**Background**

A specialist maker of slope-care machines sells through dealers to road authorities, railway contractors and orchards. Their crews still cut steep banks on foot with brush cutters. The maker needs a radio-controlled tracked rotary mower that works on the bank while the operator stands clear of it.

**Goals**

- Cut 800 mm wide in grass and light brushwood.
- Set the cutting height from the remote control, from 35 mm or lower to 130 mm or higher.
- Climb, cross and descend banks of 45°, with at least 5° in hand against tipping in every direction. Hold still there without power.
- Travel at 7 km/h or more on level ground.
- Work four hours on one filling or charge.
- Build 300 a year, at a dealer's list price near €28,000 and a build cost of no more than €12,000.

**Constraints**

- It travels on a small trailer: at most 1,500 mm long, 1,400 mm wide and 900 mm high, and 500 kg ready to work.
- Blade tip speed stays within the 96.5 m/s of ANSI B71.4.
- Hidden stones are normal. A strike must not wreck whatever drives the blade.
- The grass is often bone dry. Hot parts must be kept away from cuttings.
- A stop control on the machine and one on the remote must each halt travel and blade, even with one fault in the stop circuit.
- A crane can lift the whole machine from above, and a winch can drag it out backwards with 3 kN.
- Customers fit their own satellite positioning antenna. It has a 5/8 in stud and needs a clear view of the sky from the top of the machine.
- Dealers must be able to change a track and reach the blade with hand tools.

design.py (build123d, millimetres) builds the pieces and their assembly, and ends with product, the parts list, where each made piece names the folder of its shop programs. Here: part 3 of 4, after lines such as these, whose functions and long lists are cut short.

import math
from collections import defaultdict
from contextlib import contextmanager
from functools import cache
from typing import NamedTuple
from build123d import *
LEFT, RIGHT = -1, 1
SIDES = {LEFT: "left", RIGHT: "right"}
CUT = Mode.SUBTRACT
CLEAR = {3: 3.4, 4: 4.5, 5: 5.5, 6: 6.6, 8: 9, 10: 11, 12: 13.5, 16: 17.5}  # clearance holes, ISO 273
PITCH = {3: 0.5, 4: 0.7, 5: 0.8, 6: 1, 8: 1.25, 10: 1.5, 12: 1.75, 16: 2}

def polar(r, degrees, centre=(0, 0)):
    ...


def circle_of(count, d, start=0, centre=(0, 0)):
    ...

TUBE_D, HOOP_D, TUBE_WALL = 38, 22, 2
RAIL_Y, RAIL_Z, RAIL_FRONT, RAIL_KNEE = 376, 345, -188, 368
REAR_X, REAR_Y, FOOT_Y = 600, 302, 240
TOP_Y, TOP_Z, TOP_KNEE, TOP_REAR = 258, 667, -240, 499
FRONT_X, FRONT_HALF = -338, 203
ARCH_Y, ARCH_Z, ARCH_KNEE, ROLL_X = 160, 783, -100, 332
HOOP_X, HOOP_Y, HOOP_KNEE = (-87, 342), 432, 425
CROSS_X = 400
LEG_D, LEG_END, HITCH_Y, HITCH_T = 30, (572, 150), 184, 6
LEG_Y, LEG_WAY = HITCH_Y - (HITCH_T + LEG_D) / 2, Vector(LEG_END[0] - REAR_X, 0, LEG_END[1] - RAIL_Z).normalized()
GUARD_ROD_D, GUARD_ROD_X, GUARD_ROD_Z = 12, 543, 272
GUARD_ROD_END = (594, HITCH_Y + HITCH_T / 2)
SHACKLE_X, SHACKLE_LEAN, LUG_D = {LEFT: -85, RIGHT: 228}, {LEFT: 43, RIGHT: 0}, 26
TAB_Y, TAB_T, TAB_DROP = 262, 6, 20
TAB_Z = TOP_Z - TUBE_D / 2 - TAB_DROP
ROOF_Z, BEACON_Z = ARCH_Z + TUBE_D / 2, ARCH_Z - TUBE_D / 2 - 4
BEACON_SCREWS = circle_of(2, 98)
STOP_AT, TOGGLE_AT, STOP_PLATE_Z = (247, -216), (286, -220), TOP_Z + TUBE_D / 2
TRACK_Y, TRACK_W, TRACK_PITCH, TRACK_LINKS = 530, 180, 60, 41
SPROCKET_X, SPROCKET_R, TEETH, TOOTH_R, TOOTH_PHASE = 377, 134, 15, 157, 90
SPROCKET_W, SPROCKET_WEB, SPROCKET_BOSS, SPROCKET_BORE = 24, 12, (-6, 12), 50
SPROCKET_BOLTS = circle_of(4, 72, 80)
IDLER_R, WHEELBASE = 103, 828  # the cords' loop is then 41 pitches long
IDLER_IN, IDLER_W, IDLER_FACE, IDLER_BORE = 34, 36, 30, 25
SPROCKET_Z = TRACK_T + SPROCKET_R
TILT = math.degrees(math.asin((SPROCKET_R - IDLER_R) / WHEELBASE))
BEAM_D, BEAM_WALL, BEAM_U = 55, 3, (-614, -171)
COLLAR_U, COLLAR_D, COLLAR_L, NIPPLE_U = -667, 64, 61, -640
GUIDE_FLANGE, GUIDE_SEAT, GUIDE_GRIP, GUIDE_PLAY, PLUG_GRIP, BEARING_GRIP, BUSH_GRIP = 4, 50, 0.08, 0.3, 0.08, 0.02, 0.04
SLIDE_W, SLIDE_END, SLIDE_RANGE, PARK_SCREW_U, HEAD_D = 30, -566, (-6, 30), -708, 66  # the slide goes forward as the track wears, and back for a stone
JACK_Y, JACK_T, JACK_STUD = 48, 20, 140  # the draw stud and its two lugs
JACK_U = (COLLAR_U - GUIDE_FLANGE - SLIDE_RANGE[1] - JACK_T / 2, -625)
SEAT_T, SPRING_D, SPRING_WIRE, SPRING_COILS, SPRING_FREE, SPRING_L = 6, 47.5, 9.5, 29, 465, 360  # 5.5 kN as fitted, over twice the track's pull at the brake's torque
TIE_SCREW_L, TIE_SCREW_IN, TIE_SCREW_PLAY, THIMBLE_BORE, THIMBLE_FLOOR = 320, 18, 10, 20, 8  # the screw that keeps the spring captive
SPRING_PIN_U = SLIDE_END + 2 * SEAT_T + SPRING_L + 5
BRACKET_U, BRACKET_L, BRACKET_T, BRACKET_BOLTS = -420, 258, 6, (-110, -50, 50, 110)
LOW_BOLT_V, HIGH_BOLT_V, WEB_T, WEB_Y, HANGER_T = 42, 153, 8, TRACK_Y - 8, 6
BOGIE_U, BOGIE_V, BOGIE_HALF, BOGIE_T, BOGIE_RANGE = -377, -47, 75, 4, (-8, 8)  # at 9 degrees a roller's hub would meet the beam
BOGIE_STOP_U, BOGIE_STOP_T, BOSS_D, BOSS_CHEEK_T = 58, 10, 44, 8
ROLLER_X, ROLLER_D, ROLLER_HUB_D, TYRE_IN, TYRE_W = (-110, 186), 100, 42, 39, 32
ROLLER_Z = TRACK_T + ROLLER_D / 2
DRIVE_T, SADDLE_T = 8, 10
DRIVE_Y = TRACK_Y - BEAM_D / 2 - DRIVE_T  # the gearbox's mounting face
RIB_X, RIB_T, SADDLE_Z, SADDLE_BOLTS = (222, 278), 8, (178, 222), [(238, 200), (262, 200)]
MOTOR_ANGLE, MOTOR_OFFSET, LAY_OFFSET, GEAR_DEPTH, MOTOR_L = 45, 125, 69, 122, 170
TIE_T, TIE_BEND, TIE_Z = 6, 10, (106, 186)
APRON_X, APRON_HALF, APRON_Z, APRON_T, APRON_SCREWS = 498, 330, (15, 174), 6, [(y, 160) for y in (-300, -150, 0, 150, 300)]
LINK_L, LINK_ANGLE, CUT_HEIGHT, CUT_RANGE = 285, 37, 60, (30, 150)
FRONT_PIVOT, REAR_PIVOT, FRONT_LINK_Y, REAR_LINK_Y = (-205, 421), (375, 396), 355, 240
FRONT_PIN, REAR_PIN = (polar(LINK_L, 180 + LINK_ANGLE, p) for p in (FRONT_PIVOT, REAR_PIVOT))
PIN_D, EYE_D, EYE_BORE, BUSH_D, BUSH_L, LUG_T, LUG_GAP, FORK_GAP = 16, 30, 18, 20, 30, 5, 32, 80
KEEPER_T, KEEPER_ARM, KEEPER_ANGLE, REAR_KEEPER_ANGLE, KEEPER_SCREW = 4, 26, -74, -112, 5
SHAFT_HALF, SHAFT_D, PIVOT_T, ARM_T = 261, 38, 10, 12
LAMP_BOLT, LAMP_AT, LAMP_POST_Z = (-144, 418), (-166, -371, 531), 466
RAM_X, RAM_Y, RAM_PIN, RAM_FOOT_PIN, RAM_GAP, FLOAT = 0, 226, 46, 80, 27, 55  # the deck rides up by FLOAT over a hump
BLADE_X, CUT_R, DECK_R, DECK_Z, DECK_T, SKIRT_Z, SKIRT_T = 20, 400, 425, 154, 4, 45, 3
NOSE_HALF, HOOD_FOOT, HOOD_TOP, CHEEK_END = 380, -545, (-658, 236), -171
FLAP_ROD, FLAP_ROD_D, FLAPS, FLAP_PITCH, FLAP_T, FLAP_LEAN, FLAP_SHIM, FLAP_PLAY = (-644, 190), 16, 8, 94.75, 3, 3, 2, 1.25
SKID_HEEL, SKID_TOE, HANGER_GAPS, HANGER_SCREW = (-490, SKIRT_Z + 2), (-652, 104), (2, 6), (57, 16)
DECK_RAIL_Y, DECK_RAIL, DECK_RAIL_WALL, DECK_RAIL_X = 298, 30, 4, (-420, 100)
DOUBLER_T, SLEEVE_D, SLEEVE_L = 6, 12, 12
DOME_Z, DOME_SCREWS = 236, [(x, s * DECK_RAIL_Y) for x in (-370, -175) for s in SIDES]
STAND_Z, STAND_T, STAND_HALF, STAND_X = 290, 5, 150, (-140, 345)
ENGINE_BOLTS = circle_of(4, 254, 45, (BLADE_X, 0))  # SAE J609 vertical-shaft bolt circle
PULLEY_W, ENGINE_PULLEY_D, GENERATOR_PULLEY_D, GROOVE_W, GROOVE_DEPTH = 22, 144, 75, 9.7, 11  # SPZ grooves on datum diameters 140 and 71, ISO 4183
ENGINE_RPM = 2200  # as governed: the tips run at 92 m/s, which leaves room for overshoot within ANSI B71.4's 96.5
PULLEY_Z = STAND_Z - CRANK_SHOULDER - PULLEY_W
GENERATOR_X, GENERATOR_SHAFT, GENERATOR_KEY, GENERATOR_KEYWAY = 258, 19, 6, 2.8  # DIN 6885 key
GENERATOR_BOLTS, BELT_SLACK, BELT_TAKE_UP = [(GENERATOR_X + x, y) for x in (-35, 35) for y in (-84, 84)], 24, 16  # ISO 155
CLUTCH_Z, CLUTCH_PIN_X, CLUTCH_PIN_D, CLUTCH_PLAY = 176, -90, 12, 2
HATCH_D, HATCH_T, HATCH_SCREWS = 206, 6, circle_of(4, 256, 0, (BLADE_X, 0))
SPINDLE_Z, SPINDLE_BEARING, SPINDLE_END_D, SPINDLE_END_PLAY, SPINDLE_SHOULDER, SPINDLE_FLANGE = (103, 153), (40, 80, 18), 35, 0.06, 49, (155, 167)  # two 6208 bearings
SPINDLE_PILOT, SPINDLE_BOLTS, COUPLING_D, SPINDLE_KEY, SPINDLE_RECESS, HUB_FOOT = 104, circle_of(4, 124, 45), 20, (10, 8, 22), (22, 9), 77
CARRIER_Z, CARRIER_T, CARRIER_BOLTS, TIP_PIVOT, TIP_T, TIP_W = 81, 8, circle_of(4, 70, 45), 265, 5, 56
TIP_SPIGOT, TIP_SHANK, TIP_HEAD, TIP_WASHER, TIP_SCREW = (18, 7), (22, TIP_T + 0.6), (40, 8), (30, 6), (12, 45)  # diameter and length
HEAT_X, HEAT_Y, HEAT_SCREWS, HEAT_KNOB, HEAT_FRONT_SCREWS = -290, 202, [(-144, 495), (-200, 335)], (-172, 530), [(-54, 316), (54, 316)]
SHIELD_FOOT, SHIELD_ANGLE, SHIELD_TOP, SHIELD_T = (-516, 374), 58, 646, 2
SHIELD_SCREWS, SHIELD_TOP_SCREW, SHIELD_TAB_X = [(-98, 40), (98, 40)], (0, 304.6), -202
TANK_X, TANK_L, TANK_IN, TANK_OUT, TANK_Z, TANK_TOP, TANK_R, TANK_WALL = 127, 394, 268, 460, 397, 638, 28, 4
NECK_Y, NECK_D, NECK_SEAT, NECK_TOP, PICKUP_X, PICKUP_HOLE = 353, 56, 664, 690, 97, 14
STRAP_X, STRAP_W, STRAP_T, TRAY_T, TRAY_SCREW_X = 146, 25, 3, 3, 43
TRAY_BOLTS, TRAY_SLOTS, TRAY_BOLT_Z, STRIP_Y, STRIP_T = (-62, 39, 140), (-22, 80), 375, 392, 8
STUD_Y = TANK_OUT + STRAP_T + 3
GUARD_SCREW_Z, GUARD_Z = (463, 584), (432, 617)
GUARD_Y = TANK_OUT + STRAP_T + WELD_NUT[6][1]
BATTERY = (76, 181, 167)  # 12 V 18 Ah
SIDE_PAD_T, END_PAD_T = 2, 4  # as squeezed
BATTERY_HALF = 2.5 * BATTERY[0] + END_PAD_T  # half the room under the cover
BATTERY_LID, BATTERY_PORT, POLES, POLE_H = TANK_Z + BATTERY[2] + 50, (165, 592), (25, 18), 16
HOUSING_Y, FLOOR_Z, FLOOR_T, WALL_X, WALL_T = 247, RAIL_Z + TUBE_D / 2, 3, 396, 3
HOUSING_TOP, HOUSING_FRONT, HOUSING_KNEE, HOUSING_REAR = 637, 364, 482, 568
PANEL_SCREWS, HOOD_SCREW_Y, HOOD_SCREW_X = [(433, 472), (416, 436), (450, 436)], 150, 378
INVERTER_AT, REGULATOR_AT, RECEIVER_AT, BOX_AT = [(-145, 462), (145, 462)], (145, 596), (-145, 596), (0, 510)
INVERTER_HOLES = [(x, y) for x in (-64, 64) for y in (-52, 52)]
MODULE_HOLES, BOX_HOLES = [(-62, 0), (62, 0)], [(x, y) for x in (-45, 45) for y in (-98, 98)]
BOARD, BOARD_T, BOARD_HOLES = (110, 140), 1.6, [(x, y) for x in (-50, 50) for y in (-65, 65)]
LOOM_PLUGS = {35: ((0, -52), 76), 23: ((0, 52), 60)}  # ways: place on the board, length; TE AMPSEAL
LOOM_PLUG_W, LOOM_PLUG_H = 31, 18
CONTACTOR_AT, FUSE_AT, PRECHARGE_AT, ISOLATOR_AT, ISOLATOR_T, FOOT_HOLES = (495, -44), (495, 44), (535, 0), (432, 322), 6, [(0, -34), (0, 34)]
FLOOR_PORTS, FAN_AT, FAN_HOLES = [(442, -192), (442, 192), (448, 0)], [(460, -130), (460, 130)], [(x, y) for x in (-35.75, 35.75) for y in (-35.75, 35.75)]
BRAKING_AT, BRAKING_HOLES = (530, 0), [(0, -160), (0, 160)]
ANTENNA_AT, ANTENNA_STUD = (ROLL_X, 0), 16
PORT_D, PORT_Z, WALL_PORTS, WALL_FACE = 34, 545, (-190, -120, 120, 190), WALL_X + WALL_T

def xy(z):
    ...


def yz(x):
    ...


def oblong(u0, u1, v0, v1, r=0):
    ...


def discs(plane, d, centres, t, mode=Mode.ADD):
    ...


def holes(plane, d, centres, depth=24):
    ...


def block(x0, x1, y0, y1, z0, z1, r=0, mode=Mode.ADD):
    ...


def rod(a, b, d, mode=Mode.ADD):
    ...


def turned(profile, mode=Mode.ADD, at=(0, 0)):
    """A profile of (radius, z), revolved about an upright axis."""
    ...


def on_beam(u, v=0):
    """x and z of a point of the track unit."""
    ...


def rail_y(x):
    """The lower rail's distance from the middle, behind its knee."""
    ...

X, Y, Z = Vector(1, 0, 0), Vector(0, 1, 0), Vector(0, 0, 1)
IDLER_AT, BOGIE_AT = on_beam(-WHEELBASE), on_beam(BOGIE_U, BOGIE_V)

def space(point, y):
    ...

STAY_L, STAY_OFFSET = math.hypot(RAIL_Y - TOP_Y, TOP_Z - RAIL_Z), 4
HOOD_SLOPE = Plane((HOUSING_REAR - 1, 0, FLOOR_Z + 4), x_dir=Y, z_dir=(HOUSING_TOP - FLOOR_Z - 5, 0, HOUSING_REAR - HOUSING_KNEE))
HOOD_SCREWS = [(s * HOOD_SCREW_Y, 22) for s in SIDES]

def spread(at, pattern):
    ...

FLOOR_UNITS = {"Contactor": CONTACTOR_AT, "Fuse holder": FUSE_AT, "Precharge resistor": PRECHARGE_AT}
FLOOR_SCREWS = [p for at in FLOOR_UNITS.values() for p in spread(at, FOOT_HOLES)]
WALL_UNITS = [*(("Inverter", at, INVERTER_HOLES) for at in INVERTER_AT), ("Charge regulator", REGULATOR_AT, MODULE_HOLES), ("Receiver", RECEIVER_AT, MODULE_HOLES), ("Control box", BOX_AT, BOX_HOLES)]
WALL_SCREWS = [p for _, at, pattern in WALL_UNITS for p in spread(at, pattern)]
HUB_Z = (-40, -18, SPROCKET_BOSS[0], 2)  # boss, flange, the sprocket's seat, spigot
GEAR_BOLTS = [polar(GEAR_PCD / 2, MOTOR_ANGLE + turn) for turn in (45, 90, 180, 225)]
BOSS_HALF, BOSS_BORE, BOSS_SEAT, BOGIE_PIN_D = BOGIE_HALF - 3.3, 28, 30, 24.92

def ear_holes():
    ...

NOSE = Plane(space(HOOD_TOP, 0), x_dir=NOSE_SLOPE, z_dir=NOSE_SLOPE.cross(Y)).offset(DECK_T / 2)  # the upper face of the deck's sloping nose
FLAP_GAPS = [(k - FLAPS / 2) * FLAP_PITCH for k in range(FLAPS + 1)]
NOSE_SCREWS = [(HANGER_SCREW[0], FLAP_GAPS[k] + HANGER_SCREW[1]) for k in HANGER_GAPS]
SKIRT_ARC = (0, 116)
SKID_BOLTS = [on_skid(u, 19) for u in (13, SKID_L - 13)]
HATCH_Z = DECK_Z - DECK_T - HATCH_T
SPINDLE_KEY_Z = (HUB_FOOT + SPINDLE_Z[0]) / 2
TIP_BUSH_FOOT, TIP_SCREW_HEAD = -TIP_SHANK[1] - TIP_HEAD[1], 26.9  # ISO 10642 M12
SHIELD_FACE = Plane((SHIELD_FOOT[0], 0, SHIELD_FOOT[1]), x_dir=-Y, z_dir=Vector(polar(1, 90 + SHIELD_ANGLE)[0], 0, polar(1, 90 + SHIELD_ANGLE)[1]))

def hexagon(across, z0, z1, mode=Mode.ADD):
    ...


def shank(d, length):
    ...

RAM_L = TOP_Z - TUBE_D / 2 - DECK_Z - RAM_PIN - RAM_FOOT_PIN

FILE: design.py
def make_beacon_lens():
    with BuildPart() as lens:
        turned([(0, -10), (45, -10), (45, -13), (43, -13), (43, -16), (42, -42, 4), (0, -42)])  # its rim sits on the base's lip
    return lens.part


def make_stop_button():
    with BuildPart() as button:
        turned([(0, -46), (9, -46), (9, -20), (11, -20), (11, 10), (16, 10), (16, 17), (20, 19), (20, 30, 4), (0, 31)])
    return button.part


def make_stop_cover():
    with BuildPart() as cover:
        rod((0, 0, 0), (0, 0, -10), 30)
        block(-19, 19, -15, 15, -46, -10, 3)
        rod((0, 0, 0), (0, 0, -46), 22, CUT)
    return cover.part


def make_toggle():
    with BuildPart() as switch:
        block(-14, 14, -8, 8, -22, 0, 2)
        rod((0, 0, 0), (0, 0, 9), 12)
    return switch.part


def make_toggle_boot():
    with BuildPart() as boot:
        hexagon(16, 0, 5)
        turned([(0, 5), (7.5, 5), (6.5, 12), (5, 22, 4), (0, 23)])
        rod((0, 0, 0), (0, 0, 6.5), 12, CUT)
    return boot.part


def make_knob():
    with BuildPart() as knob:
        turned([*shank(6, 12), (7, 0), (7, 12), (16, 14), (16, 24, 4), (6, 24), (6, 21), (0, 21)])
    return knob.part


def make_filler_neck():
    seat = NECK_SEAT - NECK_TOP
    with BuildPart() as neck:
        turned([(19, 0), (NECK_D / 2, 0), (NECK_D / 2, seat), (22, seat), (22, seat - 6), (19, seat - 6)])
    return neck.part


def make_fuel_cap():
    with BuildPart() as cap:
        turned([(NECK_D / 2, -20), (32, -20), (29.5, 6, 5), (0, 7), (0, 0), (NECK_D / 2, 0)])
        discs(xy(-9), 5, circle_of(18, 63), 19)
    return cap.part

def make_fuel_pickup():
    """An elbow with a spigot for the dip hose; its barb snaps under the grommet."""
    foot = -24
    with BuildPart() as elbow:
        turned([(0, 19), (6, 19, 2), (6, 5), (10, 5), (10, 2), (4.5, 2), (4.5, -7), (5.4, -7), (4, -11), (4, foot), (0, foot)])
        rod((0, 0, 12), (26, 0, 12), 9)
        rod((0, 0, foot), (0, 0, 14), 5, CUT)
        rod((0, 0, 12), (26, 0, 12), 5, CUT)
    return elbow.part


def make_pickup_weight():
    """The filter at the dip hose's end: it slides with the fuel to the tank's lowest corner."""
    with BuildPart() as weight:
        turned([(2.5, -14), (11, -14, 5), (11, 8, 5), (4, 8), (4, 14), (2.5, 14)])
    return weight.part


def make_hose_clip():
    with BuildPart() as clip:
        discs(yz(0), 14, [(0, 0)], 7)
        rod((0, -7, 8), (0, 7, 8), 6)
        holes(yz(0), 9, [(0, 0)])
    return clip.part


def make_tank_grommet():
    """Its wall of 3.1 is squeezed to 2.5 between the elbow and the tank."""
    a, b = 3.9, PICKUP_HOLE / 2
    with BuildPart() as piece:
        turned([(a, 2), (10, 2), (10, 0), (b, 0), (b, -TANK_WALL), (b + 1, -TANK_WALL), (b - 0.5, -7), (a, -7)])
    return piece.part


def make_antenna():
    with BuildPart() as antenna:
        turned([*shank(ANTENNA_STUD, 14), (17, 0), (17, 8), (15, 10), (13, 64, 8), (0, 64)])
    return antenna.part


def make_battery():
    w, length, high = BATTERY
    with BuildPart() as battery:
        block(-w / 2, w / 2, 0, length, 0, high)
        chamfer(battery.edges(), 3)
        discs(xy(high + POLE_H / 2), 12, [(s * POLES[0], POLES[1]) for s in SIDES], POLE_H)
        holes(xy(high + POLE_H), 5, POLE_HOLES, 20)
    return battery.part


POLE_HOLES, POLE_FUSE_Y = [(s * POLES[0], POLES[1]) for s in SIDES], 32


def pole_fuse(count):
    """A copper bar that is screwed to a battery's pole, with cube fuses under a boot."""
    with BuildPart() as fuse:
        block(-9, 9, -9, POLE_FUSE_Y, 0, 3, 4)
        block(-11, 23 * count - 11, POLE_FUSE_Y - 11, POLE_FUSE_Y + 11, 0, 28, 3)
        holes(xy(0), CLEAR[5], [(0, 0)])
    return fuse.part


def module(length, width, high, foot, pattern, fins=0):
    """A potted unit on its base plate; its fins stand upright, on both sides of its terminals."""
    with BuildPart() as unit:
        block(-foot[0] / 2, foot[0] / 2, -foot[1] / 2, foot[1] / 2, 0, 5, 6)
        block(-length / 2, length / 2, -width / 2, width / 2, 5, high, 8)
        holes(xy(0), CLEAR[5], pattern, 10)
        if fins:
            with Locations(*[(s * x, 0, high) for s in SIDES for x in range(15, 46, 7)]):
                Box(5, width, 2 * fins, mode=CUT)
    return unit.part


INVERTER_H, REGULATOR_H, RECEIVER_H, FAN_H = 58, 55, 30, 25


def make_inverter():
    return module(112, 116, INVERTER_H, (146, 120), INVERTER_HOLES, fins=28)


def make_charge_regulator():
    return module(108, 54, REGULATOR_H, (138, 56), MODULE_HOLES, fins=32)


def make_receiver():
    return module(108, 54, RECEIVER_H, (138, 56), MODULE_HOLES)


def make_precharge_resistor():
    return module(17, 50, 16, (20, 80), FOOT_HOLES)


def make_isolator():
    with BuildPart() as switch:
        add(module(52, 52, 44, (56, 82), FOOT_HOLES))
        rod((0, 0, 44), (0, 0, 50), 44)
        block(-5, 5, -22, 22, 50, 68, 4)
    return switch.part


def make_braking_unit():
    """Hangs on its two feet, which lie on z = 0, with an air gap between its ribbed case and the floor."""
    with BuildPart() as unit:
        block(-35, 35, -146, 146, 10, 50, 4)
        with Locations(*[(x, 0, 50) for x in range(-25, 26, 10)]):
            Box(6, 292, 16, mode=CUT)
        for s in SIDES:
            block(-20, 20, *sorted((s * 140, s * 170)), 0, 5, 4)
            block(-20, 20, *sorted((s * 140, s * 146)), 5, 10)
        holes(xy(0), CLEAR[5], BRAKING_HOLES)
    return unit.part


def make_fan():
    with BuildPart() as fan:
        block(-40, 40, -40, 40, 0, FAN_H, 4)
        turned(oblong(17, 38, 0, FAN_H), CUT)
        with PolarLocations(27.5, 4):
            Box(23, 3, 3, align=(Align.CENTER, Align.CENTER, Align.MIN))
        with Locations((0, 0, FAN_H / 2 + 1)), PolarLocations(26, 7):
            Box(21, 18, 1.5, rotation=(40, 0, 0))
        holes(xy(0), CLEAR[4], FAN_HOLES, 2 * FAN_H)
    return fan.part


def make_contactor():
    return module(44, 52, 62, (46, 82), FOOT_HOLES)


def make_fuse_holder():
    return module(30, 54, 34, (32, 82), FOOT_HOLES)


BOX, BOX_SCREWS, BOARD_Z = (64, 88, 42), [(x, y) for x in (-57, 57) for y in (-81, 81)], 12  # half width, half length, depth


def make_control_box():
    w, h, deep = BOX
    with BuildPart() as box:
        block(-w + 6, w - 6, -h - 18, h + 18, 0, 5, 8)
        block(-w, w, -h, h, 0, deep, 7)
        block(3 - w, w - 3, 3 - h, h - 3, 3, deep, 4, CUT)
        discs(xy(deep / 2), 12, BOX_SCREWS, deep)
        discs(xy(BOARD_Z / 2), 8, BOARD_HOLES, BOARD_Z)
        holes(xy(deep), 4, BOX_SCREWS, 28)
        holes(xy(BOARD_Z), 3, BOARD_HOLES, 18)
        holes(xy(0), CLEAR[5], BOX_HOLES, 12)
    return box.part


def make_control_lid():
    w, h, _ = BOX
    with BuildPart() as lid:
        block(-w, w, -h, h, 0, 4, 7)
        for (x, y), length in LOOM_PLUGS.values():
            block(x - length / 2 + 3, x + length / 2 - 3, y - LOOM_PLUG_W / 2 + 3, y + LOOM_PLUG_W / 2 - 3, 0, 4, 6, CUT)
        holes(xy(0), CLEAR[4], BOX_SCREWS)
    return lid.part


def loom_plug(ways):
    """The part that stands out of the lid, with its latch, and the seal that grips in the lid's window. It mates with the board's header just under the lid"""
    x, y, seal = LOOM_PLUGS[ways][1] / 2, LOOM_PLUG_W / 2, 3 - PLUG_GRIP / 2
    with BuildPart() as plug:
        block(-x, x, -y, y, 0, LOOM_PLUG_H, 8)
        block(seal - x, x - seal, seal - y, y - seal, -4, 0, 6 + PLUG_GRIP / 2)
        block(-8, 8, y - 1, y + 4, 2, LOOM_PLUG_H - 2, 1)
    return plug.part


# The machine is put together. Each call of fit() places copies, gives them their body and adds a step to the order.

places, bodies, order, joins = defaultdict(list), {"frame": []}, [], []
open_steps = [order]
HERE = Location()
AWAY = 1600


def facing(at, way, x=None):
    """A place whose z axis points that way."""
    return Plane(tuple(at), z_dir=way, x_dir=x).location


def place(piece, *spots, on="frame"):
    names = []
    for spot in spots or (HERE,):
        places[piece].append(spot)
        names.append(f"{piece}-{len(places[piece])}")
    bodies.setdefault(on, []).extend(names)
    return names


def copies(piece, shape):
    return [spot * shape for spot in places[piece]]


def step(names, way=None, travel=AWAY, **how):
    open_steps[-1].append({"put": names, **({"from": list(way), "travel": travel} if way is not None else {}), **how})


def fit(piece, *spots, way=None, travel=AWAY, on="frame", **how):
    names = place(piece, *spots, on=on)
    step(names, way, travel, **how)
    return names[0] if len(names) == 1 else names


def fasten(piece, points, way, on="frame", travel=45):
    """Screws, nuts or pins that bear at these points, and come from that way."""
    return fit(piece, *[facing(p, way) for p in points], way=way, travel=travel, on=on)


def join(how, name, *others):
    joins.extend([one, other, how] for one in ([name] if isinstance(name, str) else name) for other in others)


@contextmanager
def group(name, way=None, travel=AWAY, **how):
    open_steps[-1].append({"group": name, "steps": []})
    open_steps.append(open_steps[-1][-1]["steps"])
    yield
    open_steps.pop()
    step(["@" + name], way, travel, **how)


def weld_nuts(piece, d, points, way, on="frame"):
    """Nuts that are projection welded to a sheet, from that way, before it goes in."""
    join("weld", fasten(f"Weld nut M{d}", points, way, on, 20), piece)


def turned_round(s):
    """The left side's copies are the right side's, turned half round."""
    return Rot(Z=180) if s == LEFT else HERE


def slope(degrees):
    return space(polar(1, degrees), 0)


def weld_channel(kind, spot, way, on="frame"):
    with group(f"{kind} {len(places[f'Left {kind} half']) + 1}", way):
        halves = [fit(f"Left {kind} half", spot, on=on), fit(f"Right {kind} half", spot, way=Y, on=on)]
    join("weld", *halves)
    return halves


def spindle_bearing(z, way, housing):
    spot = facing((BLADE_X, 0, z), -way)
    inner, outer = place("Spindle bearing inner", spot, on="blade"), place("Spindle bearing outer", spot, on="deck")
    step(inner + outer, way, 90)
    join("press", outer, housing)
    return inner[0]


def build_deck():
    deck = dict(on="deck")
    top = fit("Deck top", **deck)
    weld_nuts(top, 8, [(*p, DECK_Z) for p in HATCH_SCREWS], Z, **deck)
    doublers = {s: fit("Doubler", Pos(Y=s * STAND_HALF, Z=DECK_Z) * (Pos(Z=DOUBLER_T) * Rot(X=180) if s == LEFT else HERE), way=Z, **deck) for s in SIDES}
    skirts = [fit("Skirt", Pos(BLADE_X) * Rot(Z=s * sum(SKIRT_ARC) / 2), way=-Z, **deck) for s in SIDES]
    join("weld", skirts, top)
    join("weld", *skirts)
    for s in SIDES:
        cheek = fit("Cheek", Pos(Y=s * (NOSE_HALF + DECK_T / 2)), way=Y * s, **deck)
        join("weld", cheek, top, *fit("Skid stud", *[facing(space(p, s * NOSE_HALF), Y * -s) for p in SKID_BOLTS], way=Y * s, **deck))
        join("weld", fit("Deflector", Pos(0, s * (NOSE_HALF + DECK_T), 128) * Rot(X=180 * (s == LEFT)), way=Y * s, **deck), cheek)
        join("weld", weld_channel("lug", Pos(Y=s * FRONT_LINK_Y), Z, **deck), top)
        join("weld", fit("Rear lug", *[Pos(REAR_PIN[0], s * REAR_LINK_Y + end * (LUG_GAP + LUG_T) / 2, DECK_Z + DOUBLER_T) for end in SIDES], way=Z, **deck), doublers[s])
        rail = fit("Deck rail", Pos(0, s * DECK_RAIL_Y, DECK_Z), way=Z, **deck)
        join("weld", rail, top, *fasten("Weld sleeve", [(x, y, DECK_Z + DECK_RAIL - SLEEVE_L) for x, y in DOME_SCREWS if y * s > 0], Z, **deck))
    join("weld", fit("Ram lug", *[Pos(RAM_X, RAM_Y + end * (RAM_GAP + LUG_T) / 2, DECK_Z + DOUBLER_T) for end in SIDES], way=Z, **deck), doublers[RIGHT])
    with group("stand", Z):
        stand = fit("Engine stand", **deck)
        weld_nuts(stand, 8, [(*p, STAND_Z - STAND_T) for p in GENERATOR_BOLTS], -Z, **deck)
        join("weld", fit("Clutch pin", facing((BLADE_X + CLUTCH_PIN_X, 0, STAND_Z), -Z), way=Z, **deck), stand)
    join("weld", stand, top)
    join("weld", list(doublers.values()), top, stand)
    fit("Deck dome", way=Z, **deck)
    fasten("Bolt M8x16", [(x, y, DECK_Z + DECK_RAIL + 3) for x, y in DOME_SCREWS], Z, **deck)

    with group("flap row", (-1, 0, -1)):
        fit("Flap rod", facing(space(FLAP_ROD, 0), Y), **deck)
        for k, y in enumerate(FLAP_GAPS):
            if k in HANGER_GAPS:
                fit("Rod hanger", Pos(Y=y), way=Y, **deck)
            else:
                fit("Flap washer", facing(space(FLAP_ROD, y - FLAP_SHIM / 2), Y), way=Y, **deck)
            if k < FLAPS:
                fit("Flap", Pos(space(FLAP_ROD, (y + FLAP_GAPS[k + 1]) / 2)) * Rot(Y=-FLAP_LEAN), way=Y, on=f"flap {k + 1}")
    fasten("Bolt M6x16", [NOSE.from_local_coords((*p, 0)) for p in NOSE_SCREWS], NOSE.z_dir, **deck)
    fit("Lock nut M6", *[facing(NOSE.from_local_coords((*p, -DECK_T - FLAP_SHIM)), -NOSE.z_dir) for p in NOSE_SCREWS], path=[list(-NOSE.z_dir * 12), [0, 0, -60], [100, 0, -240]], **deck)
    for s, side in SIDES.items():
        fasten("Bolt M8x20", [space(FLAP_ROD, s * (NOSE_HALF + DECK_T))], Y * s, **deck)
        fit(f"{side.title()} skid", way=Y * s, **deck)
        fasten("Lock nut M8", [space(p, s * (NOSE_HALF + 2 * DECK_T)) for p in SKID_BOLTS], Y * s, **deck)

    crank, shaft, blade = Pos(BLADE_X), dict(on="crankshaft"), dict(on="blade")
    engine = Pos(BLADE_X, 0, STAND_Z)
    step([*(n for piece in ("Engine", "Engine cowl", "Silencer") for n in place(piece, engine, **deck)), *place("Crankshaft", engine, **shaft)], Z)
    fasten("Bolt M8x25", [(x, y, STAND_Z - STAND_T) for x, y in ENGINE_BOLTS], -Z, travel=200, **deck)
    fit("Engine pulley", Pos(BLADE_X, 0, PULLEY_Z), way=-Z, **shaft)
    with group("generator", Z):
        spot = Pos(GENERATOR_X, 0, STAND_Z)
        step([*place("Generator", spot, **deck), *place("Generator rotor", spot, on="generator rotor")])
        fit("Generator pulley", Pos(GENERATOR_X, 0, PULLEY_Z), way=-Z, on="generator rotor")
        fasten("Pulley washer", [(GENERATOR_X, 0, PULLEY_Z)], -Z, "generator rotor")
        fasten("Bolt M8x20", [(GENERATOR_X, 0, PULLEY_Z - 4)], -Z, "generator rotor")
    fasten("Bolt M8x25", [(x, y, STAND_Z + 10) for x, y in GENERATOR_BOLTS], Z, **deck)
    fit("Generator belt", Pos(Z=PULLEY_Z + PULLEY_W / 2), in_place="wound", **deck)  # an endless belt, laid on with the generator slid forward
    step([*place("Clutch coil", crank, **deck), *place("Clutch rotor", crank, **shaft), *place("Clutch armature", crank, **blade)], -Z)
    fasten("Crank bolt", [(BLADE_X, 0, CLUTCH_Z - 4)], -Z, travel=200, **shaft)
    pins = fasten("Coupling pin", [(BLADE_X + x, y, CLUTCH_Z) for x, y in CARRIER_BOLTS], -Z, travel=200, **blade)
    with group("spindle unit", -Z):
        housing = fit("Spindle housing", crank, **deck)
        fit("Hatch", Pos(Z=DECK_Z - DECK_T), way=Z, **deck)
        fasten("Bolt M8x20", [(BLADE_X + x, y, DECK_Z - DECK_T) for x, y in SPINDLE_BOLTS], Z, **deck)
        inner = [spindle_bearing(SPINDLE_Z[1], Z, housing)]
        spindle = fit("Spindle", crank, way=Z, **blade)
        join("press", [*inner, spindle_bearing(SPINDLE_Z[0], -Z, housing), *pins], spindle)
        fit("Spindle key", Pos(BLADE_X, 0, SPINDLE_KEY_Z), way=X, **blade)
        fit("Blade hub", crank, way=-Z, **blade)
        fasten("Hub washer", [(BLADE_X, 0, HUB_FOOT)], -Z, **blade)
        fasten("Bolt M10x25", [(BLADE_X, 0, HUB_FOOT - 4)], -Z, **blade)
    fasten("Bolt M8x20", [(x, y, HATCH_Z) for x, y in HATCH_SCREWS], -Z, **deck)
    with group("rotor", -Z):
        fit("Blade carrier", crank, **blade)
        for s, side in SIDES.items():
            x = BLADE_X + s * TIP_PIVOT
            fit("Blade tip", Pos(x) * turned_round(s), way=-Z, on=f"{'front' if s == LEFT else 'rear'} tip")
            fit("Tip bush", Pos(x, 0, CARRIER_Z), way=-Z, **blade)
            fasten("Tip screw", [(x, 0, CARRIER_Z + TIP_BUSH_FOOT)], -Z, **blade)
            fasten("Tip washer", [(x, 0, CARRIER_Z + CARRIER_T)], Z, **blade)
            fasten("Lock nut M12", [(x, 0, CARRIER_Z + CARRIER_T + TIP_WASHER[1])], Z, **blade)
    fasten("Blade screw", [(BLADE_X + x, y, CARRIER_Z) for x, y in CARRIER_BOLTS], -Z, **blade)

    fit("Heat shield", way=-X, **deck)
    for s in SIDES:
        fasten("Button screw M6x12", [space(p, s * (HEAT_Y + 2)) for p in (*HEAT_SCREWS, HEAT_KNOB)[:2 + (s == RIGHT)]], Y * s, **deck)
    fasten("Button screw M6x12", [(HEAT_X - 2, *p) for p in HEAT_FRONT_SCREWS], -X, **deck)
    fasten("Knob", [space(HEAT_KNOB, -HEAT_Y - 2)], -Y, **deck)


def weld_cage():
    rail = fit("Lower rail")
    cross = fit("Cross tube", facing((CROSS_X, 0, RAIL_Z), Y, X), way=-X)
    join("weld", cross, rail)
    with group("floor", Z):
        floor = fit("Housing floor")
        weld_nuts(floor, 5, [(*p, FLOOR_Z) for p in FLOOR_SCREWS], -Z)
        weld_nuts(floor, 5, [(*p, FLOOR_Z + FLOOR_T) for p in spread(BRAKING_AT, BRAKING_HOLES)], Z)
        weld_nuts(floor, 6, [HOOD_SLOPE.from_local_coords((*p, -1 - FLOOR_T)) for p in HOOD_SCREWS], -HOOD_SLOPE.z_dir)
    with group("wall", Z):
        wall = fit("Bulkhead")
        weld_nuts(wall, 5, [(WALL_X, *p) for p in WALL_SCREWS], -X)
        weld_nuts(wall, 6, [(HOOD_SCREW_X, s * HOOD_SCREW_Y, HOUSING_TOP - 2 - WALL_T) for s in SIDES], -Z)
        for s in SIDES:
            weld_nuts(wall, 5, [space(p, s * (HOUSING_Y - WALL_T)) for p in PANEL_SCREWS], Y * -s)
    join("weld", floor, cross, wall)
    tops = {}
    for s, side in SIDES.items():
        foot, head = Vector(0, s * RAIL_Y, RAIL_Z), Vector(0, s * TOP_Y, TOP_Z)
        up = (head - foot).normalized()
        stay = fit("Stay", facing(foot + X * HOOP_X[0] + up.cross(X) * (-STAY_OFFSET * s), up, X * s), way=up)
        tops[s] = fit(f"{side.title()} top rail", way=Z)
        join("weld", stay, rail, tops[s])
        join("weld", tops[s], rail)
    arches = [fit("Arch", Pos(Y=s * ARCH_Y), way=slope(40)) for s in SIDES]
    front = fit("Front tube", facing((FRONT_X, 0, TOP_Z), Y), way=slope(190))
    hoop = fit("Roll hoop", Pos(ROLL_X), way=X)
    for member in (front, hoop):
        join("weld", member, *arches, *tops.values())
    for s in SIDES:
        for x in HOOP_X:
            join("weld", fit("Tank hoop", Pos(x) * turned_round(s), way=(0, s, 0.9)), rail, tops[s])
        join("weld", weld_channel("eye", Pos(FRONT_X, s * ARCH_Y, TOP_Z), slope(165)), front)
        leg = fit("Rear leg", facing((REAR_X, s * LEG_Y, RAIL_Z), LEG_WAY, Y), way=LEG_WAY)
        bracket = fit("Rear bracket", Pos(Y=s * HITCH_Y), way=slope(-5))
        join("weld", leg, rail, bracket)
        join("weld", bracket, rail)
        start = Vector(GUARD_ROD_X, s * rail_y(GUARD_ROD_X), 0)
        join("weld", fit("Guard rod", facing(start, Z, Vector(GUARD_ROD_END[0], s * GUARD_ROD_END[1], 0) - start), way=-Z), rail, bracket)
        join("weld", weld_channel("fork", Pos(Y=s * FRONT_LINK_Y), Z)[s == RIGHT], rail)
        join("weld", fit("Pivot plate", Pos(Y=s * (SHAFT_HALF + 0.5 + PIVOT_T / 2)), way=slope(150), travel=60), cross)
        join("weld", fit("Hanger", Pos(Y=s * RAIL_Y), way=-Z), rail)
        ribs = [fit("Track rib", Pos(x) * turned_round(s), way=-Z) for x in RIB_X]
        join("weld", ribs, rail)
        join("weld", fit("Saddle", Pos(Y=s * (DRIVE_Y - SADDLE_T / 2)), way=Y * s), *ribs)
        join("weld", fit("Tray strip", Pos(TANK_X) * turned_round(s), way=Y * s), rail)
        join("weld", fit("Tab", *[facing((x, s * TAB_Y, TAB_Z), -Y, X) for x in (SHIELD_TAB_X, TANK_X - TRAY_SCREW_X, TANK_X + TRAY_SCREW_X)], way=Y * s), tops[s])
        join("weld", fit("Shackle lug", facing((SHACKLE_X[s], s * TOP_Y, TOP_Z + (TUBE_D + LUG_D) / 2), X), way=Z), tops[s])
    join("weld", fit("Tab", SHIELD_FACE.location * Pos(*SHIELD_TOP_SCREW, -(SHIELD_T + TAB_T) / 2), way=-Z), front)
    arm = fit("Ram arm", facing((RAM_X, TOP_Y, TOP_Z), -Y, X), way=-Y, travel=60)
    join("weld", arm, tops[RIGHT], *fit("Ram ear", *[Pos(RAM_X, RAM_Y + end * (RAM_GAP + LUG_T) / 2, TOP_Z - TUBE_D / 2 + 5) * Rot(X=180) for end in SIDES], way=-Z))
    join("weld", fit("Antenna plate", way=Z), hoop)
    with group("beacon seat", -Z, 60):
        seat = fit("Beacon plate", Pos(ROLL_X, 0, BEACON_Z))
        weld_nuts(seat, 5, [(ROLL_X + x, y, BEACON_Z + 4) for x, y in BEACON_SCREWS], Z)
    join("weld", seat, hoop)
    join("weld", fit("Stop plate", way=-Y), tops[LEFT])
    join("weld", fit("Isolator plate", Pos(*ISOLATOR_AT, FLOOR_Z), way=Z), cross, rail)


def link_place(pivot, y):
    """A link along its z axis, from its pivot down to the deck; its x axis is that of the pins."""
    return facing(space(pivot, y), slope(180 + LINK_ANGLE), Y)


def pin_link(pin, at, s, y, on, angle=KEEPER_ANGLE):
    """A link's pin, welded into its keeper, and the keeper's screw."""
    spot = facing(space(at, s * y), Y * s, slope(angle))
    with group(f"pin {len(places['Pin keeper']) + 1}", Y * s, 120):
        keeper = fit("Pin keeper", spot, on=on)
        join("weld", fit(pin, spot, way=Y * s, on=on), keeper)
    fasten("Button screw M5x10", [space(polar(KEEPER_ARM, angle, at), s * (y + KEEPER_T))], Y * s, on)


def bush(eye, at, y, way, on):
    join("press", fit("Link bush", facing(space(at, y), -way), way=way, on=on), eye)


def build_rear_links():
    on = "rear links"
    shaft = fit("Lift shaft", facing(space(REAR_PIVOT, 0), Y), on=on)
    eyes = {}
    for s in SIDES:
        arm = fit("Lift arm", link_place(REAR_PIVOT, s * REAR_LINK_Y), way=slope(180 + LINK_ANGLE), on=on)
        eyes[s] = fit("Rear eye", facing(space(REAR_PIN, s * REAR_LINK_Y), Y), way=slope(180 + LINK_ANGLE), on=on)
        join("weld", arm, shaft, eyes[s])
    for s in SIDES:
        bush(shaft, REAR_PIVOT, s * SHAFT_HALF, Y * s, on)
        bush(eyes[s], REAR_PIN, s * (REAR_LINK_Y + BUSH_L / 2), Y * s, on)


def build_front_link(s):
    on, y = f"{SIDES[s]} link", s * FRONT_LINK_Y
    tube = fit("Link tube", link_place(FRONT_PIVOT, y), on=on)
    upper = fit("Long eye", facing(space(FRONT_PIVOT, y), Y), way=slope(LINK_ANGLE), on=on)
    lower = fit("Short eye", facing(space(FRONT_PIN, y), Y), way=slope(180 + LINK_ANGLE), on=on)
    join("weld", tube, upper, lower)
    for end in SIDES:
        bush(upper, FRONT_PIVOT, y + end * (FORK_GAP - 1) / 2, Y * end, on)
    bush(lower, FRONT_PIN, y + BUSH_L / 2, Y, on)


RAM_FOOT = Vector(RAM_X, RAM_Y, DECK_Z + RAM_FOOT_PIN)
RAM_TOP, RAM_HALF = RAM_FOOT + Z * RAM_L, RAM_GAP / 2 + LUG_T


def pin_ram_top():
    fasten("Bolt M12x55", [RAM_TOP + Y * RAM_HALF], Y, travel=70)
    fit("Lock nut M12", facing(RAM_TOP - Y * RAM_HALF, -Y), path=[[0, -22, 0], [0, 0, -600]])


def pin_ram_foot():
    """The nut seats on the pin's shoulder, and leaves it free in the lugs' slots."""
    head, way_out = RAM_FOOT + Y * (RAM_HALF + 0.25), [[0, -22, 0], [480, 0, 0], [0, 0, -400]]
    fit("Float pin", facing(head, Y), path=[[0, 62, 0], [0, 0, 220], [0, 600, 0]], on="float")
    fit("Washer M12", facing(head - Y * 40, Y), path=way_out, on="float")
    fit("Lock nut M10", facing(head - Y * 40, -Y), path=way_out, on="float")


def beam_place(s):
    return Pos(SPROCKET_X, s * TRACK_Y, SPROCKET_Z) * Rot(Y=-TILT)


def bearings(kind, at, s, half, inner_on, outer_on, shaft, housing):
    """A bearing pressed in from each end."""
    for end in SIDES:
        spot = facing(space(at, s * TRACK_Y + end * half), Y * -end)
        inner, outer = place(f"{kind} bearing inner", spot, on=inner_on), place(f"{kind} bearing outer", spot, on=outer_on)
        step(inner + outer, Y * end, 90)
        join("press", inner, shaft)
        join("press", outer, housing)


def build_track_unit(s):
    side, beam, out, y = SIDES[s], beam_place(s), Y * s, s * TRACK_Y
    ahead, slide, idler, bogie, drive = slope(180 + TILT), f"{side} slide", f"{side} idler", f"{side} bogie", f"{side} sprocket"

    def along(u):
        return facing(space(on_beam(u), y), -ahead, out)

    tube = fit("Track beam", beam)
    collar = fit("Beam collar", along(COLLAR_U), way=ahead)
    web = fit("Beam web", beam * Pos(BRACKET_U, s * (WEB_Y - TRACK_Y)), way=Z)
    carrier = fit("Drive plate", Pos(SPROCKET_X, s * (DRIVE_Y + DRIVE_T / 2), SPROCKET_Z), way=-out)
    boss = fit("Bogie boss", facing(space(BOGIE_AT, y), Y, -ahead) * Rot(Z=180), way=-Z)
    cheeks = [fit("Boss cheek", facing(space(on_beam(BOGIE_U + end * (BOSS_D + BOSS_CHEEK_T) / 2), y), -ahead, Y), way=slope(270 + TILT)) for end in SIDES]
    yokes = [fit("Bogie stop", facing(space(on_beam(BOGIE_U + end * BOGIE_STOP_U), y), -ahead, Y), way=-Z) for end in SIDES]
    join("weld", [collar, web, carrier, boss, *cheeks, *yokes], tube)
    join("weld", cheeks, boss)
    join("weld", fit("Collar lug", along(JACK_U[1]), way=-out), collar)
    join("press", fit("Slide guide", along(COLLAR_U), way=ahead), collar)
    fasten("Grease nipple", [space(on_beam(NIPPLE_U), y + s * COLLAR_D / 2)], out)
    with group(f"{side} idler unit", ahead):
        bar = fit("Slide", along(-WHEELBASE), on=slide)
        head = fit("Idler head", facing(space(IDLER_AT, y), Y), way=ahead, on=slide)
        join("weld", bar, head, fit("Slide lug", along(JACK_U[0]), way=-out, on=slide))
        fasten("Cap screw M8x16", [space(on_beam(PARK_SCREW_U), y + s * SLIDE_W / 2)], out, slide)
        fit("Draw stud", along(JACK_U[0] - JACK_T / 2 + JACK_STUD) * Pos(-JACK_Y), way=-ahead, on=slide)
        fit("Lock nut M12", along(JACK_U[0] + JACK_T / 2) * Pos(-JACK_Y), way=-ahead, travel=JACK_STUD, on=slide)
        shaft = fit("Idler axle", facing(space(IDLER_AT, y), Y), way=out, on=idler)
        bearings("Idler", IDLER_AT, s, IDLER_IN, idler, slide, shaft, head)
        for end in SIDES:
            fit("Idler wheel", facing(space(IDLER_AT, y + end * IDLER_IN), Y * end, X), way=Y * end, on=idler)
            fasten("Idler cap", [space(IDLER_AT, y + end * (IDLER_IN + IDLER_FACE))], Y * end, idler)
            fasten("Bolt M12x30", [space(IDLER_AT, y + end * (IDLER_IN + IDLER_FACE + 5))], Y * end, idler)
    with group(f"{side} spring pack", -ahead):  # closed under a press, and screwed to the slide as one
        fit("Spring seat", along(SLIDE_END), on=slide)
        fit("Tension spring", along(SLIDE_END + SEAT_T), way=-ahead)
        fit("Spring thimble", along(SPRING_PIN_U - 5) * Rot(X=180), way=-ahead)
        fit("Tie screw", along(SLIDE_END - TIE_SCREW_IN + TIE_SCREW_L), way=-ahead, on=slide)
    join("press", fit("Spring pin", facing(space(on_beam(SPRING_PIN_U), y - BEAM_D / 2), Y), way=out), tube)
    fit("Draw nut", along(JACK_U[1] + JACK_T / 2 - SLIDE_RANGE[0]) * Pos(-JACK_Y), path=[list(-ahead * 35), list(-out * 200)], on=slide)

    for end in SIDES:
        join("press", fasten("Bogie bush", [space(BOGIE_AT, y + end * BOSS_HALF)], Y * end), boss)
    fit("Bogie pin", facing(space(BOGIE_AT, y), Y), way=out, on=bogie)
    for x, station in zip(ROLLER_X, ("front", "rear")):
        at, roller = (x, ROLLER_Z), f"{side} {station} roller"
        with group(roller + " unit", -Z):
            hub = fit("Roller hub", facing(space(at, y), Y), on=roller)
            for end in SIDES:
                join("glue", fit("Roller tyre", facing(space(at, y + end * (TYRE_IN + TYRE_W / 2)), Y), way=Y * end, on=roller), hub)
            shaft = fit("Roller axle", facing(space(at, y), Y), way=Y, on=bogie)
            bearings("Roller", at, s, BOGIE_HALF - 3, bogie, roller, shaft, hub)
            for end in SIDES:
                fasten("Roller spacer", [space(at, y + end * (BOGIE_HALF - 3))], Y * end, bogie)
    for end, hand in SIDES.items():
        face = y + end * (BOGIE_HALF + BOGIE_T)
        fit(f"{hand.title()} bogie plate", Pos(Y=y + end * BOGIE_HALF), way=Y * end, on=bogie)
        fasten("Bolt M16x30", [space(BOGIE_AT, face)], Y * end, bogie)
        fasten("Bolt M10x20", [space((x, ROLLER_Z), face) for x in ROLLER_X], Y * end, bogie)

    axis, toward = (SPROCKET_X, SPROCKET_Z), slope(MOTOR_ANGLE)
    case = facing(space(axis, s * DRIVE_Y), out, toward)
    motor = case * Pos(MOTOR_OFFSET, 0, -GEAR_DEPTH) * Rot(X=180)
    step([*place(f"{side.title()} gear case", case), *place("Gear shaft", facing(space(axis, s * DRIVE_Y), out, X * -s), on=drive), *place("Layshaft", case * Pos(LAY_OFFSET), on=f"{side} layshaft"),
          *place("Motor stator", motor), *place("Motor rotor", motor, on=f"{side} motor rotor"), *place("Motor brake", motor * Pos(Z=MOTOR_L)), *place("Motor encoder", motor * Pos(Z=MOTOR_L + 40))], -out)
    fasten("Bolt M10x25", [space(p, s * (DRIVE_Y + DRIVE_T)) for p in spread(axis, GEAR_BOLTS)], out)


def fit_sprocket(s):
    out, drive = Y * s, f"{SIDES[s]} sprocket"
    wheel = facing((SPROCKET_X, s * TRACK_Y, SPROCKET_Z), out, X * -s)
    fit("Sprocket hub", wheel, way=out, on=drive)
    fit("Hub washer", wheel * Pos(Z=HUB_Z[-1]), way=out, on=drive)
    fit("Bolt M10x25", wheel * Pos(Z=HUB_Z[-1] + 4), way=out, on=drive)
    sprocket = fit("Sprocket", wheel, way=out, on=drive)
    fit("Bolt M10x30", *[wheel * Pos(*p, SPROCKET_BOSS[1]) for p in SPROCKET_BOLTS], way=out, on=drive)
    join("press", fit("Hub cap", wheel, way=out, on=drive), sprocket)


def bolt_row(s, v, inner, grip):
    row = [on_beam(BRACKET_U + u, v) for u in BRACKET_BOLTS]
    fasten("Bolt M10x30", [space(p, s * (inner + grip)) for p in row], Y * s)
    fasten("Lock nut M10", [space(p, s * inner) for p in row], Y * -s, travel=80)

def on_wall(at, height=0):
    return facing((WALL_FACE + height, *at), X, Y)


def fit_electrics():
    fasten("Grommet", [(WALL_X, y, PORT_Z) for y in WALL_PORTS], X)
    fasten("Grommet", [(*at, FLOOR_Z) for at in FLOOR_PORTS], Z)
    fit("Antenna", Pos(*ANTENNA_AT, HOUSING_TOP - 2), path=[[0, 0, 16], [-65, -65, 0], [0, 0, 300]])
    fit("Antenna nut", facing((*ANTENNA_AT, HOUSING_TOP - 2 - WALL_T), -Z), path=[[0, 0, -25], [-65, -65, 0], [0, 0, 300]])
    for at in FAN_AT:
        fit("Fan", Pos(*at, FLOOR_Z + FLOOR_T), way=Z)
        fasten("Cap screw M4x30", [(*p, FLOOR_Z + FLOOR_T + FAN_H) for p in spread(at, FAN_HOLES)], Z, travel=60)
    for piece, at, pattern in WALL_UNITS:
        fit(piece, on_wall(at), path=[[20, 0, 0], [300, 0, 130]])
        fit("Button screw M5x12", *[on_wall(p, 5) for p in spread(at, pattern)], way=X, travel=60)
    fit("Control board", on_wall(BOX_AT, BOARD_Z), way=X)
    fit("Cap screw M3x8", *[on_wall(p, BOARD_Z + BOARD_T) for p in spread(BOX_AT, BOARD_HOLES)], way=X, travel=60)
    fit("Control lid", on_wall(BOX_AT, BOX[2]), way=X)
    fit("Cap screw M4x16", *[on_wall(p, BOX[2] + 4) for p in spread(BOX_AT, BOX_SCREWS)], way=X, travel=30)
    for ways, (at, _) in LOOM_PLUGS.items():
        join("press", fit(f"Loom plug {ways}", on_wall(*spread(BOX_AT, [at]), BOX[2] + 4), way=X, travel=30), "Control lid-1")
    for piece, (x, y) in FLOOR_UNITS.items():
        fit(piece, Pos(x, y, FLOOR_Z + FLOOR_T), way=Z)
        fasten("Button screw M5x12", [(*p, FLOOR_Z + FLOOR_T + 5) for p in spread((x, y), FOOT_HOLES)], Z, travel=80)
    fit("Hood", way=-Y)
    fasten("Button screw M6x10", [(HOOD_SCREW_X, s * HOOD_SCREW_Y, HOUSING_TOP) for s in SIDES], Z)
    fasten("Button screw M6x10", [HOOD_SLOPE.from_local_coords((*p, 1)) for p in HOOD_SCREWS], HOOD_SLOPE.z_dir)
    for s in SIDES:
        fit("Side panel", Pos(Y=s * (HOUSING_Y + 1)), path=[[0, s * 25, 0], [0, 0, 6], [0, s * 600, 0]])
        fasten("Button screw M5x10", [space(p, s * (HOUSING_Y + 2)) for p in PANEL_SCREWS], Y * s)
    fit("Isolator", Pos(*ISOLATOR_AT, FLOOR_Z + ISOLATOR_T) * Rot(Z=90), way=Z)
    fasten("Button screw M5x10", [(ISOLATOR_AT[0] + y, ISOLATOR_AT[1] + x, FLOOR_Z + ISOLATOR_T + 5) for x, y in FOOT_HOLES], Z, travel=80)


def fit_switches():
    stop, toggle = Pos(*STOP_AT, STOP_PLATE_Z), Pos(*TOGGLE_AT, STOP_PLATE_Z)
    fit("Stop collar", stop * Pos(Z=3), way=Z, travel=40)
    fit("Stop button", stop * Pos(Z=3), way=Z, travel=55)
    fit("Stop cover", stop, way=-Z)
    fit("Main switch", toggle, way=-Z)
    fit("Switch boot", toggle * Pos(Z=3), way=Z, travel=30)
    beacon = Pos(ROLL_X, 0, BEACON_Z)
    step([*place("Beacon base", beacon), *place("Beacon lens", beacon)], X)
    fasten("Button screw M5x25", [(ROLL_X + x, y, BEACON_Z - 16) for x, y in BEACON_SCREWS], -Z)


def fit_lamp():
    with group("lamp", Z):
        fit("Lamp post")
        step([n for piece in ("Lamp", "Lamp lens", "Lamp foot") for n in place(piece, Pos(LAMP_AT))], Z)
        fit("Lock nut M8", Pos(*LAMP_AT[:2], LAMP_POST_Z + 3), way=-X, travel=40)
        fasten("Cap screw M8x16", [(*LAMP_AT[:2], LAMP_POST_Z - 4)], -Z)
    fasten("Bolt M10x25", [space(LAMP_BOLT, -(FRONT_LINK_Y + FORK_GAP / 2 + LUG_T))], -Y)
    fit("Lock nut M10", facing(space(LAMP_BOLT, -(FRONT_LINK_Y + FORK_GAP / 2 - 4)), Y), path=[[0, 44, 0], [0, 0, 45], [-600, 0, 0]])


PICKUP_WEIGHT = Vector(TANK_X, -NECK_Y, TANK_Z + 12 + TANK_WALL + 11)


def pole(battery, s):
    """The top of a plus (-1) or minus (1) pole; the first battery is the starter's, and the second has the plus of the 48 V string."""
    return Vector(TANK_X + (battery - 2) * BATTERY[0] + s * POLES[0], TANK_IN + POLES[1], TANK_Z + BATTERY[2] + POLE_H)


def fit_trays():
    for s, side in SIDES.items():
        tray, out = Pos(TANK_X) * turned_round(s), Y * s
        ears = [(TANK_X + x * STRAP_X, s * STUD_Y, TANK_Z) for x in SIDES]
        with group(f"{side} tray", out):
            floor = fit("Side tray", tray)
            join("weld", fit("Tray foot", tray, way=-Z), floor)
            if s == LEFT:
                tank = fit("Fuel tank", tray, way=Z)
                join("weld", fit("Filler neck", Pos(TANK_X, -NECK_Y, NECK_TOP), way=Z), tank)
                fit("Pickup weight", facing(PICKUP_WEIGHT, X), way=Z)
                fit("Fuel cap", Pos(TANK_X, -NECK_Y, NECK_TOP), way=Z)
                outlet = Pos(TANK_X + PICKUP_X, -NECK_Y, TANK_TOP)
                fit("Tank grommet", outlet, way=Z)
                elbow = fit("Fuel pickup", outlet, way=Z)
                join("clamp", fit("Hose clip", outlet * Pos(20, 0, 12), way=X, travel=30), elbow)
                for k, (x, y, z) in enumerate(ears):
                    with group(f"strap {k + 1}", Z):
                        strap = fit("Strap", Pos(x) * turned_round(s))
                        join("weld", fit("Strap stud", Pos(x, y, z + 28), way=out), strap)
                        weld_nuts(strap, 6, [(x, s * (TANK_OUT + STRAP_T), high) for high in GUARD_SCREW_Z], out)
                        fit("Nut M6", Pos(x, y, z), way=-Z, travel=25)
                fasten("Lock nut M6", [(x, y, z - TRAY_T) for x, y, z in ears], -Z)
        fasten("Bolt M8x16", [(TANK_X + s * x, s * (STRIP_Y + 3), TRAY_BOLT_Z) for x in TRAY_BOLTS], out, travel=100)
        if s == LEFT:
            fasten("Button screw M6x10", [(TANK_X + x * TRAY_SCREW_X, s * TANK_IN, TAB_Z) for x in SIDES], out, travel=220)
            fit("Tank guard", tray, way=out)
            fasten("Button screw M6x8", [(x, s * (GUARD_Y + 2), z) for x, _, _ in ears for z in GUARD_SCREW_Z], out)
            continue
        fasten("Grommet", [(TANK_X + BATTERY_PORT[0], TANK_IN - TRAY_T, BATTERY_PORT[1])], Y)
        for k in range(-2, 3):
            fit("Battery", Pos(TANK_X + k * BATTERY[0], TANK_IN, TANK_Z), way=out)
        for k, fuse in enumerate(("Starter fuse", "Drive fuse")):
            fit(fuse, Pos(pole(k, -1)), way=out)
            fasten("Button screw M5x10", [pole(k, -1) + Z * 3], Z, travel=20)
        with group("battery lid", out):
            cover = fit("Battery cover", tray)
            middle, high = TANK_IN + BATTERY[1] / 2, TANK_Z + BATTERY[2] - 20
            pads = [fit("Side pad", facing((TANK_X, TANK_IN + BATTERY[1] + SIDE_PAD_T, high), -Y, X), way=-Y),
                    *[fit("End pad", facing((TANK_X + x * BATTERY_HALF, middle, high), X * -x, Y), way=-Z) for x in SIDES],
                    fit("Battery pad", facing((TANK_X, middle, BATTERY_LID), -Z, X), way=-Z)]
            join("glue", pads, cover)
        fasten("Button screw M6x12", [(TANK_X + x * TRAY_SCREW_X, TANK_IN + 2, TAB_Z) for x in SIDES], out, travel=220)
        fasten("Bolt M6x16", [(x, y, z + 2) for x, y, z in ears], Z)
        fasten("Lock nut M6", [(x, y, z - TRAY_T) for x, y, z in ears], -Z, travel=20)


def build():
    build_deck()
    with group("chassis", Z):
        weld_cage()
        for s in SIDES:
            join("press", fasten("Rail plug", [(RAIL_FRONT, s * RAIL_Y, RAIL_Z)], -X), "Lower rail-1")
            join("press", fasten("Tube plug", [(FRONT_X, s * FRONT_HALF, TOP_Z)], Y * s), "Front tube-1")
            join("press", fasten("Leg plug", [space(LEG_END, s * LEG_Y)], LEG_WAY), f"Rear leg-{1 + (s == RIGHT)}")
            fit("Track bracket", Pos(space(on_beam(BRACKET_U), 0)) * Rot(Y=-TILT) * turned_round(s), way=-Z)
            bolt_row(s, HIGH_BOLT_V, RAIL_Y - HANGER_T / 2 - BRACKET_T, HANGER_T + BRACKET_T)
            inner = FRONT_LINK_Y - FORK_GAP / 2
            with group(f"{SIDES[s]} arm", -X):
                weld_nuts(fit(f"{SIDES[s].title()} shield arm"), 6, [SHIELD_FACE.from_local_coords((*SHIELD_SCREWS[s == LEFT], -SHIELD_T / 2 - 4))], -SHIELD_FACE.z_dir)
            fasten("Bolt M10x25", [space(LAMP_BOLT, s * (inner - LUG_T - 4))], Y * -s, travel=100)
            fasten("Lock nut M10", [space(LAMP_BOLT, s * inner)], Y * s, travel=30)
        fit_switches()
        fit("Braking unit", Pos(*BRAKING_AT, FLOOR_Z) * Rot(X=180), way=-Z)
        fasten("Button screw M5x12", [(*p, FLOOR_Z - 5) for p in spread(BRAKING_AT, BRAKING_HOLES)], -Z, travel=70)
        with group("rear link frame", slope(180 + LINK_ANGLE - 25)):
            build_rear_links()
        for s in SIDES:
            pin_link("Short pin", REAR_PIVOT, s, SHAFT_HALF + 0.5 + PIVOT_T, "frame", REAR_KEEPER_ANGLE)
        step([*place("Ram case", Pos(RAM_TOP), on="ram case"), *place("Ram rod", Pos(RAM_FOOT), on="ram rod")], -Z)
        pin_ram_top()
    pin_ram_foot()
    for s, side in SIDES.items():
        pin_link("Short pin", REAR_PIN, s, REAR_LINK_Y + LUG_GAP / 2 + LUG_T, "deck")
        with group(f"{side} link unit", Z):
            build_front_link(s)
        pin_link("Long pin", FRONT_PIVOT, s, FRONT_LINK_Y + FORK_GAP / 2 + LUG_T, "frame")
        pin_link("Short pin", FRONT_PIN, s, FRONT_LINK_Y + LUG_GAP / 2 + LUG_T, "deck")
    for s, side in SIDES.items():
        with group(f"{side} track unit", path=[[0, 0, -30], [0, s * 600, 0]]):
            build_track_unit(s)
        bolt_row(s, LOW_BOLT_V, WEB_Y - WEB_T / 2, WEB_T + BRACKET_T)
        fasten("Bolt M10x20", [space(p, s * (DRIVE_Y + DRIVE_T)) for p in SADDLE_BOLTS], Y * s)
        fit_sprocket(s)
    fit("Drive tie", way=-Z)
    for s in SIDES:
        fasten("Bolt M10x25", [space(p, s * (DRIVE_Y - GEAR_DEPTH - TIE_T)) for p in ear_holes()], Y * -s)
    fit("Apron", Pos(APRON_X), way=-Z)
    fit("Apron strip", Pos(APRON_X + APRON_T), way=-Z)
    fasten("Button screw M6x25", [(APRON_X + APRON_T + 3, y, z) for y, z in APRON_SCREWS], X, travel=32)
    fasten("Lock nut M6", [(APRON_X - TIE_T, y, z) for y, z in APRON_SCREWS], -X, travel=20)
    for s in SIDES:
        fit("Track", Pos(Y=s * TRACK_Y), in_place="wound")  # an endless belt, worked over the wheels while the draw nut holds the idler back
    fit_electrics()
    fit_lamp()
    fit_trays()
    fit("Shield", way=-X)
    fasten("Button screw M6x12", [SHIELD_FACE.from_local_coords((*p, SHIELD_T / 2)) for p in (*SHIELD_SCREWS, SHIELD_TOP_SCREW)], SHIELD_FACE.z_dir)
    for s in SIDES:
        fasten("Button screw M6x10", [(SHIELD_TAB_X, s * (TAB_Y + TAB_T / 2 + SHIELD_T), TAB_Z)], Y * s)
        lug = Pos(SHACKLE_X[s], s * TOP_Y, TOP_Z + (TUBE_D + LUG_D) / 2)
        fit("Shackle", lug * Rot(X=s * SHACKLE_LEAN[s]) * turned_round(-s), way=Z, travel=30)
        fit("Shackle pin", lug * turned_round(-s) * facing((24.5, 0, 0), X, Z), way=X * -s, travel=55)


def made(material, finish, *names):
    return {name: {"folder": name.lower().replace(" ", "_"), "material": material, "finish": finish} for name in names}


def bought(what, finish, material, grams=None, **more):
    return {"bought": what, "finish": finish, "material": material, **({"grams": grams} if grams else {}), **more}


def thread(d, start, end, male=False, pitch=None):
    return {"male": male, "d": d, "pitch": pitch or PITCH[d], "from": list(start), "to": list(end)}


def tapped_at(d, points, z0, z1):
    return [thread(d, (*p, z0), (*p, z1)) for p in points]


STEEL, CHASSIS_STEEL = "mild steel S235", "structural steel S355"
GREEN, GRAPHITE, ZINC, SILVER, BLACK = "#1fa637 paint", "#333436 paint", "zinc steel", "#c6c7c9 paint", "black plastic"
BOLTS = ((6, 16), (8, 16), (8, 20), (8, 25), (10, 20), (10, 25), (10, 30), (12, 30), (12, 55), (16, 30))
BUTTON_SCREWS, CAP_SCREWS = ((5, 10), (5, 12), (5, 25), (6, 8), (6, 10), (6, 12), (6, 25)), ((3, 8), (4, 16), (4, 30), (8, 16))
ENGINE = f"V-twin petrol engine 603 cc 9.3 kW at {ENGINE_RPM} rpm, vertical shaft, electric start, electronic governor, automatic choke, silencer with spark arrester"
GEARMOTOR = "brushless motor 48 V 2 kW, 9.5 N m to 2000 rpm, 3500 rpm at most, with two-stage spur gearbox 24.2:1, spring brake 16 N m 12 V 24 W and encoder"
CLUTCH, GENERATOR = "electromagnetic blade clutch-brake 12 V 50 W 110 N m", "permanent-magnet generator 48 V 3.5 kW"
RAM, LAMP, BEACON = "linear actuator 12 V 60 W 3000 N (4000 N at most, holds 13 kN), stroke 120, self-locking, with end switches and potentiometer", "LED work lamp 12 V 18 W", "LED beacon 12 V 6 W"

# Every screw that goes into a tapped hole or a weld nut is set with medium thread-locking compound; the others have lock nuts.
PIECES = {
    **made(CHASSIS_STEEL, GREEN, "Left top rail", "Right top rail", "Front tube", "Arch", "Roll hoop", "Tank hoop", "Stay", "Cross tube", "Ram arm", "Rear leg", "Guard rod", "Ram ear",
           "Rear bracket", "Pivot plate", "Hanger", "Track rib", "Saddle", "Tab", "Tray strip", "Shackle lug", "Antenna plate", "Beacon plate", "Stop plate", "Housing floor",
           "Bulkhead", "Track beam", "Beam collar", "Beam web", "Drive plate", "Bogie boss", "Bogie stop", "Track bracket", "Link tube", "Short eye", "Long eye", "Collar lug",
           "Boss cheek", "Isolator plate"),
    **made(STEEL, GREEN, "Lower rail", "Left eye half", "Right eye half", "Left fork half", "Right fork half"),
    **made(CHASSIS_STEEL, GRAPHITE, "Lift shaft", "Lift arm", "Drive tie", "Left shield arm", "Right shield arm"),
    "Rear eye": {"folder": "short_eye", "material": CHASSIS_STEEL, "finish": GRAPHITE},
    **made(CHASSIS_STEEL, ZINC, "Slide", "Slide lug", "Idler head"),
    **made(STEEL, GRAPHITE, "Deck top", "Skirt", "Cheek", "Left skid", "Right skid", "Rod hanger", "Deflector", "Left lug half", "Right lug half", "Rear lug", "Ram lug", "Deck rail", "Deck dome", "Engine stand", "Hatch", "Doubler",
           "Apron strip", "Side tray", "Tray foot", "Strap", "Battery cover", "Hood", "Side panel", "Tank guard"),
    **made(STEEL, ZINC, "Idler cap", "Spring seat", "Spring thimble", "Roller spacer", "Short pin", "Long pin", "Pin keeper", "Flap rod", "Lamp post", "Pulley washer"),
    **made(CHASSIS_STEEL, SILVER, "Left bogie plate", "Right bogie plate"),
    **made(STEEL, "#8b8d90 paint", "Flap"),
    **made(STEEL, "blackened steel", "Roller hub"),
    **made("steel C45", ZINC, "Idler axle", "Roller axle", "Bogie pin", "Sprocket hub", "Engine pulley", "Generator pulley", "Spindle", "Blade hub"),
    **made("wear steel 450 HB", "blackened steel", "Blade carrier"),
    **made("wear steel 450 HB", GRAPHITE, "Hub washer"),
    **made("alloy steel 42CrMo4", "blackened steel", "Blade tip", "Tip bush"),
    **made("ductile iron", SILVER, "Sprocket", "Idler wheel"),
    **made("stainless steel 304", "stainless steel", "Shield"),
    **made(STEEL, "#707275 paint", "Heat shield"),
    **made("aluminium 6061-T6", "aluminium", "Spindle housing"),
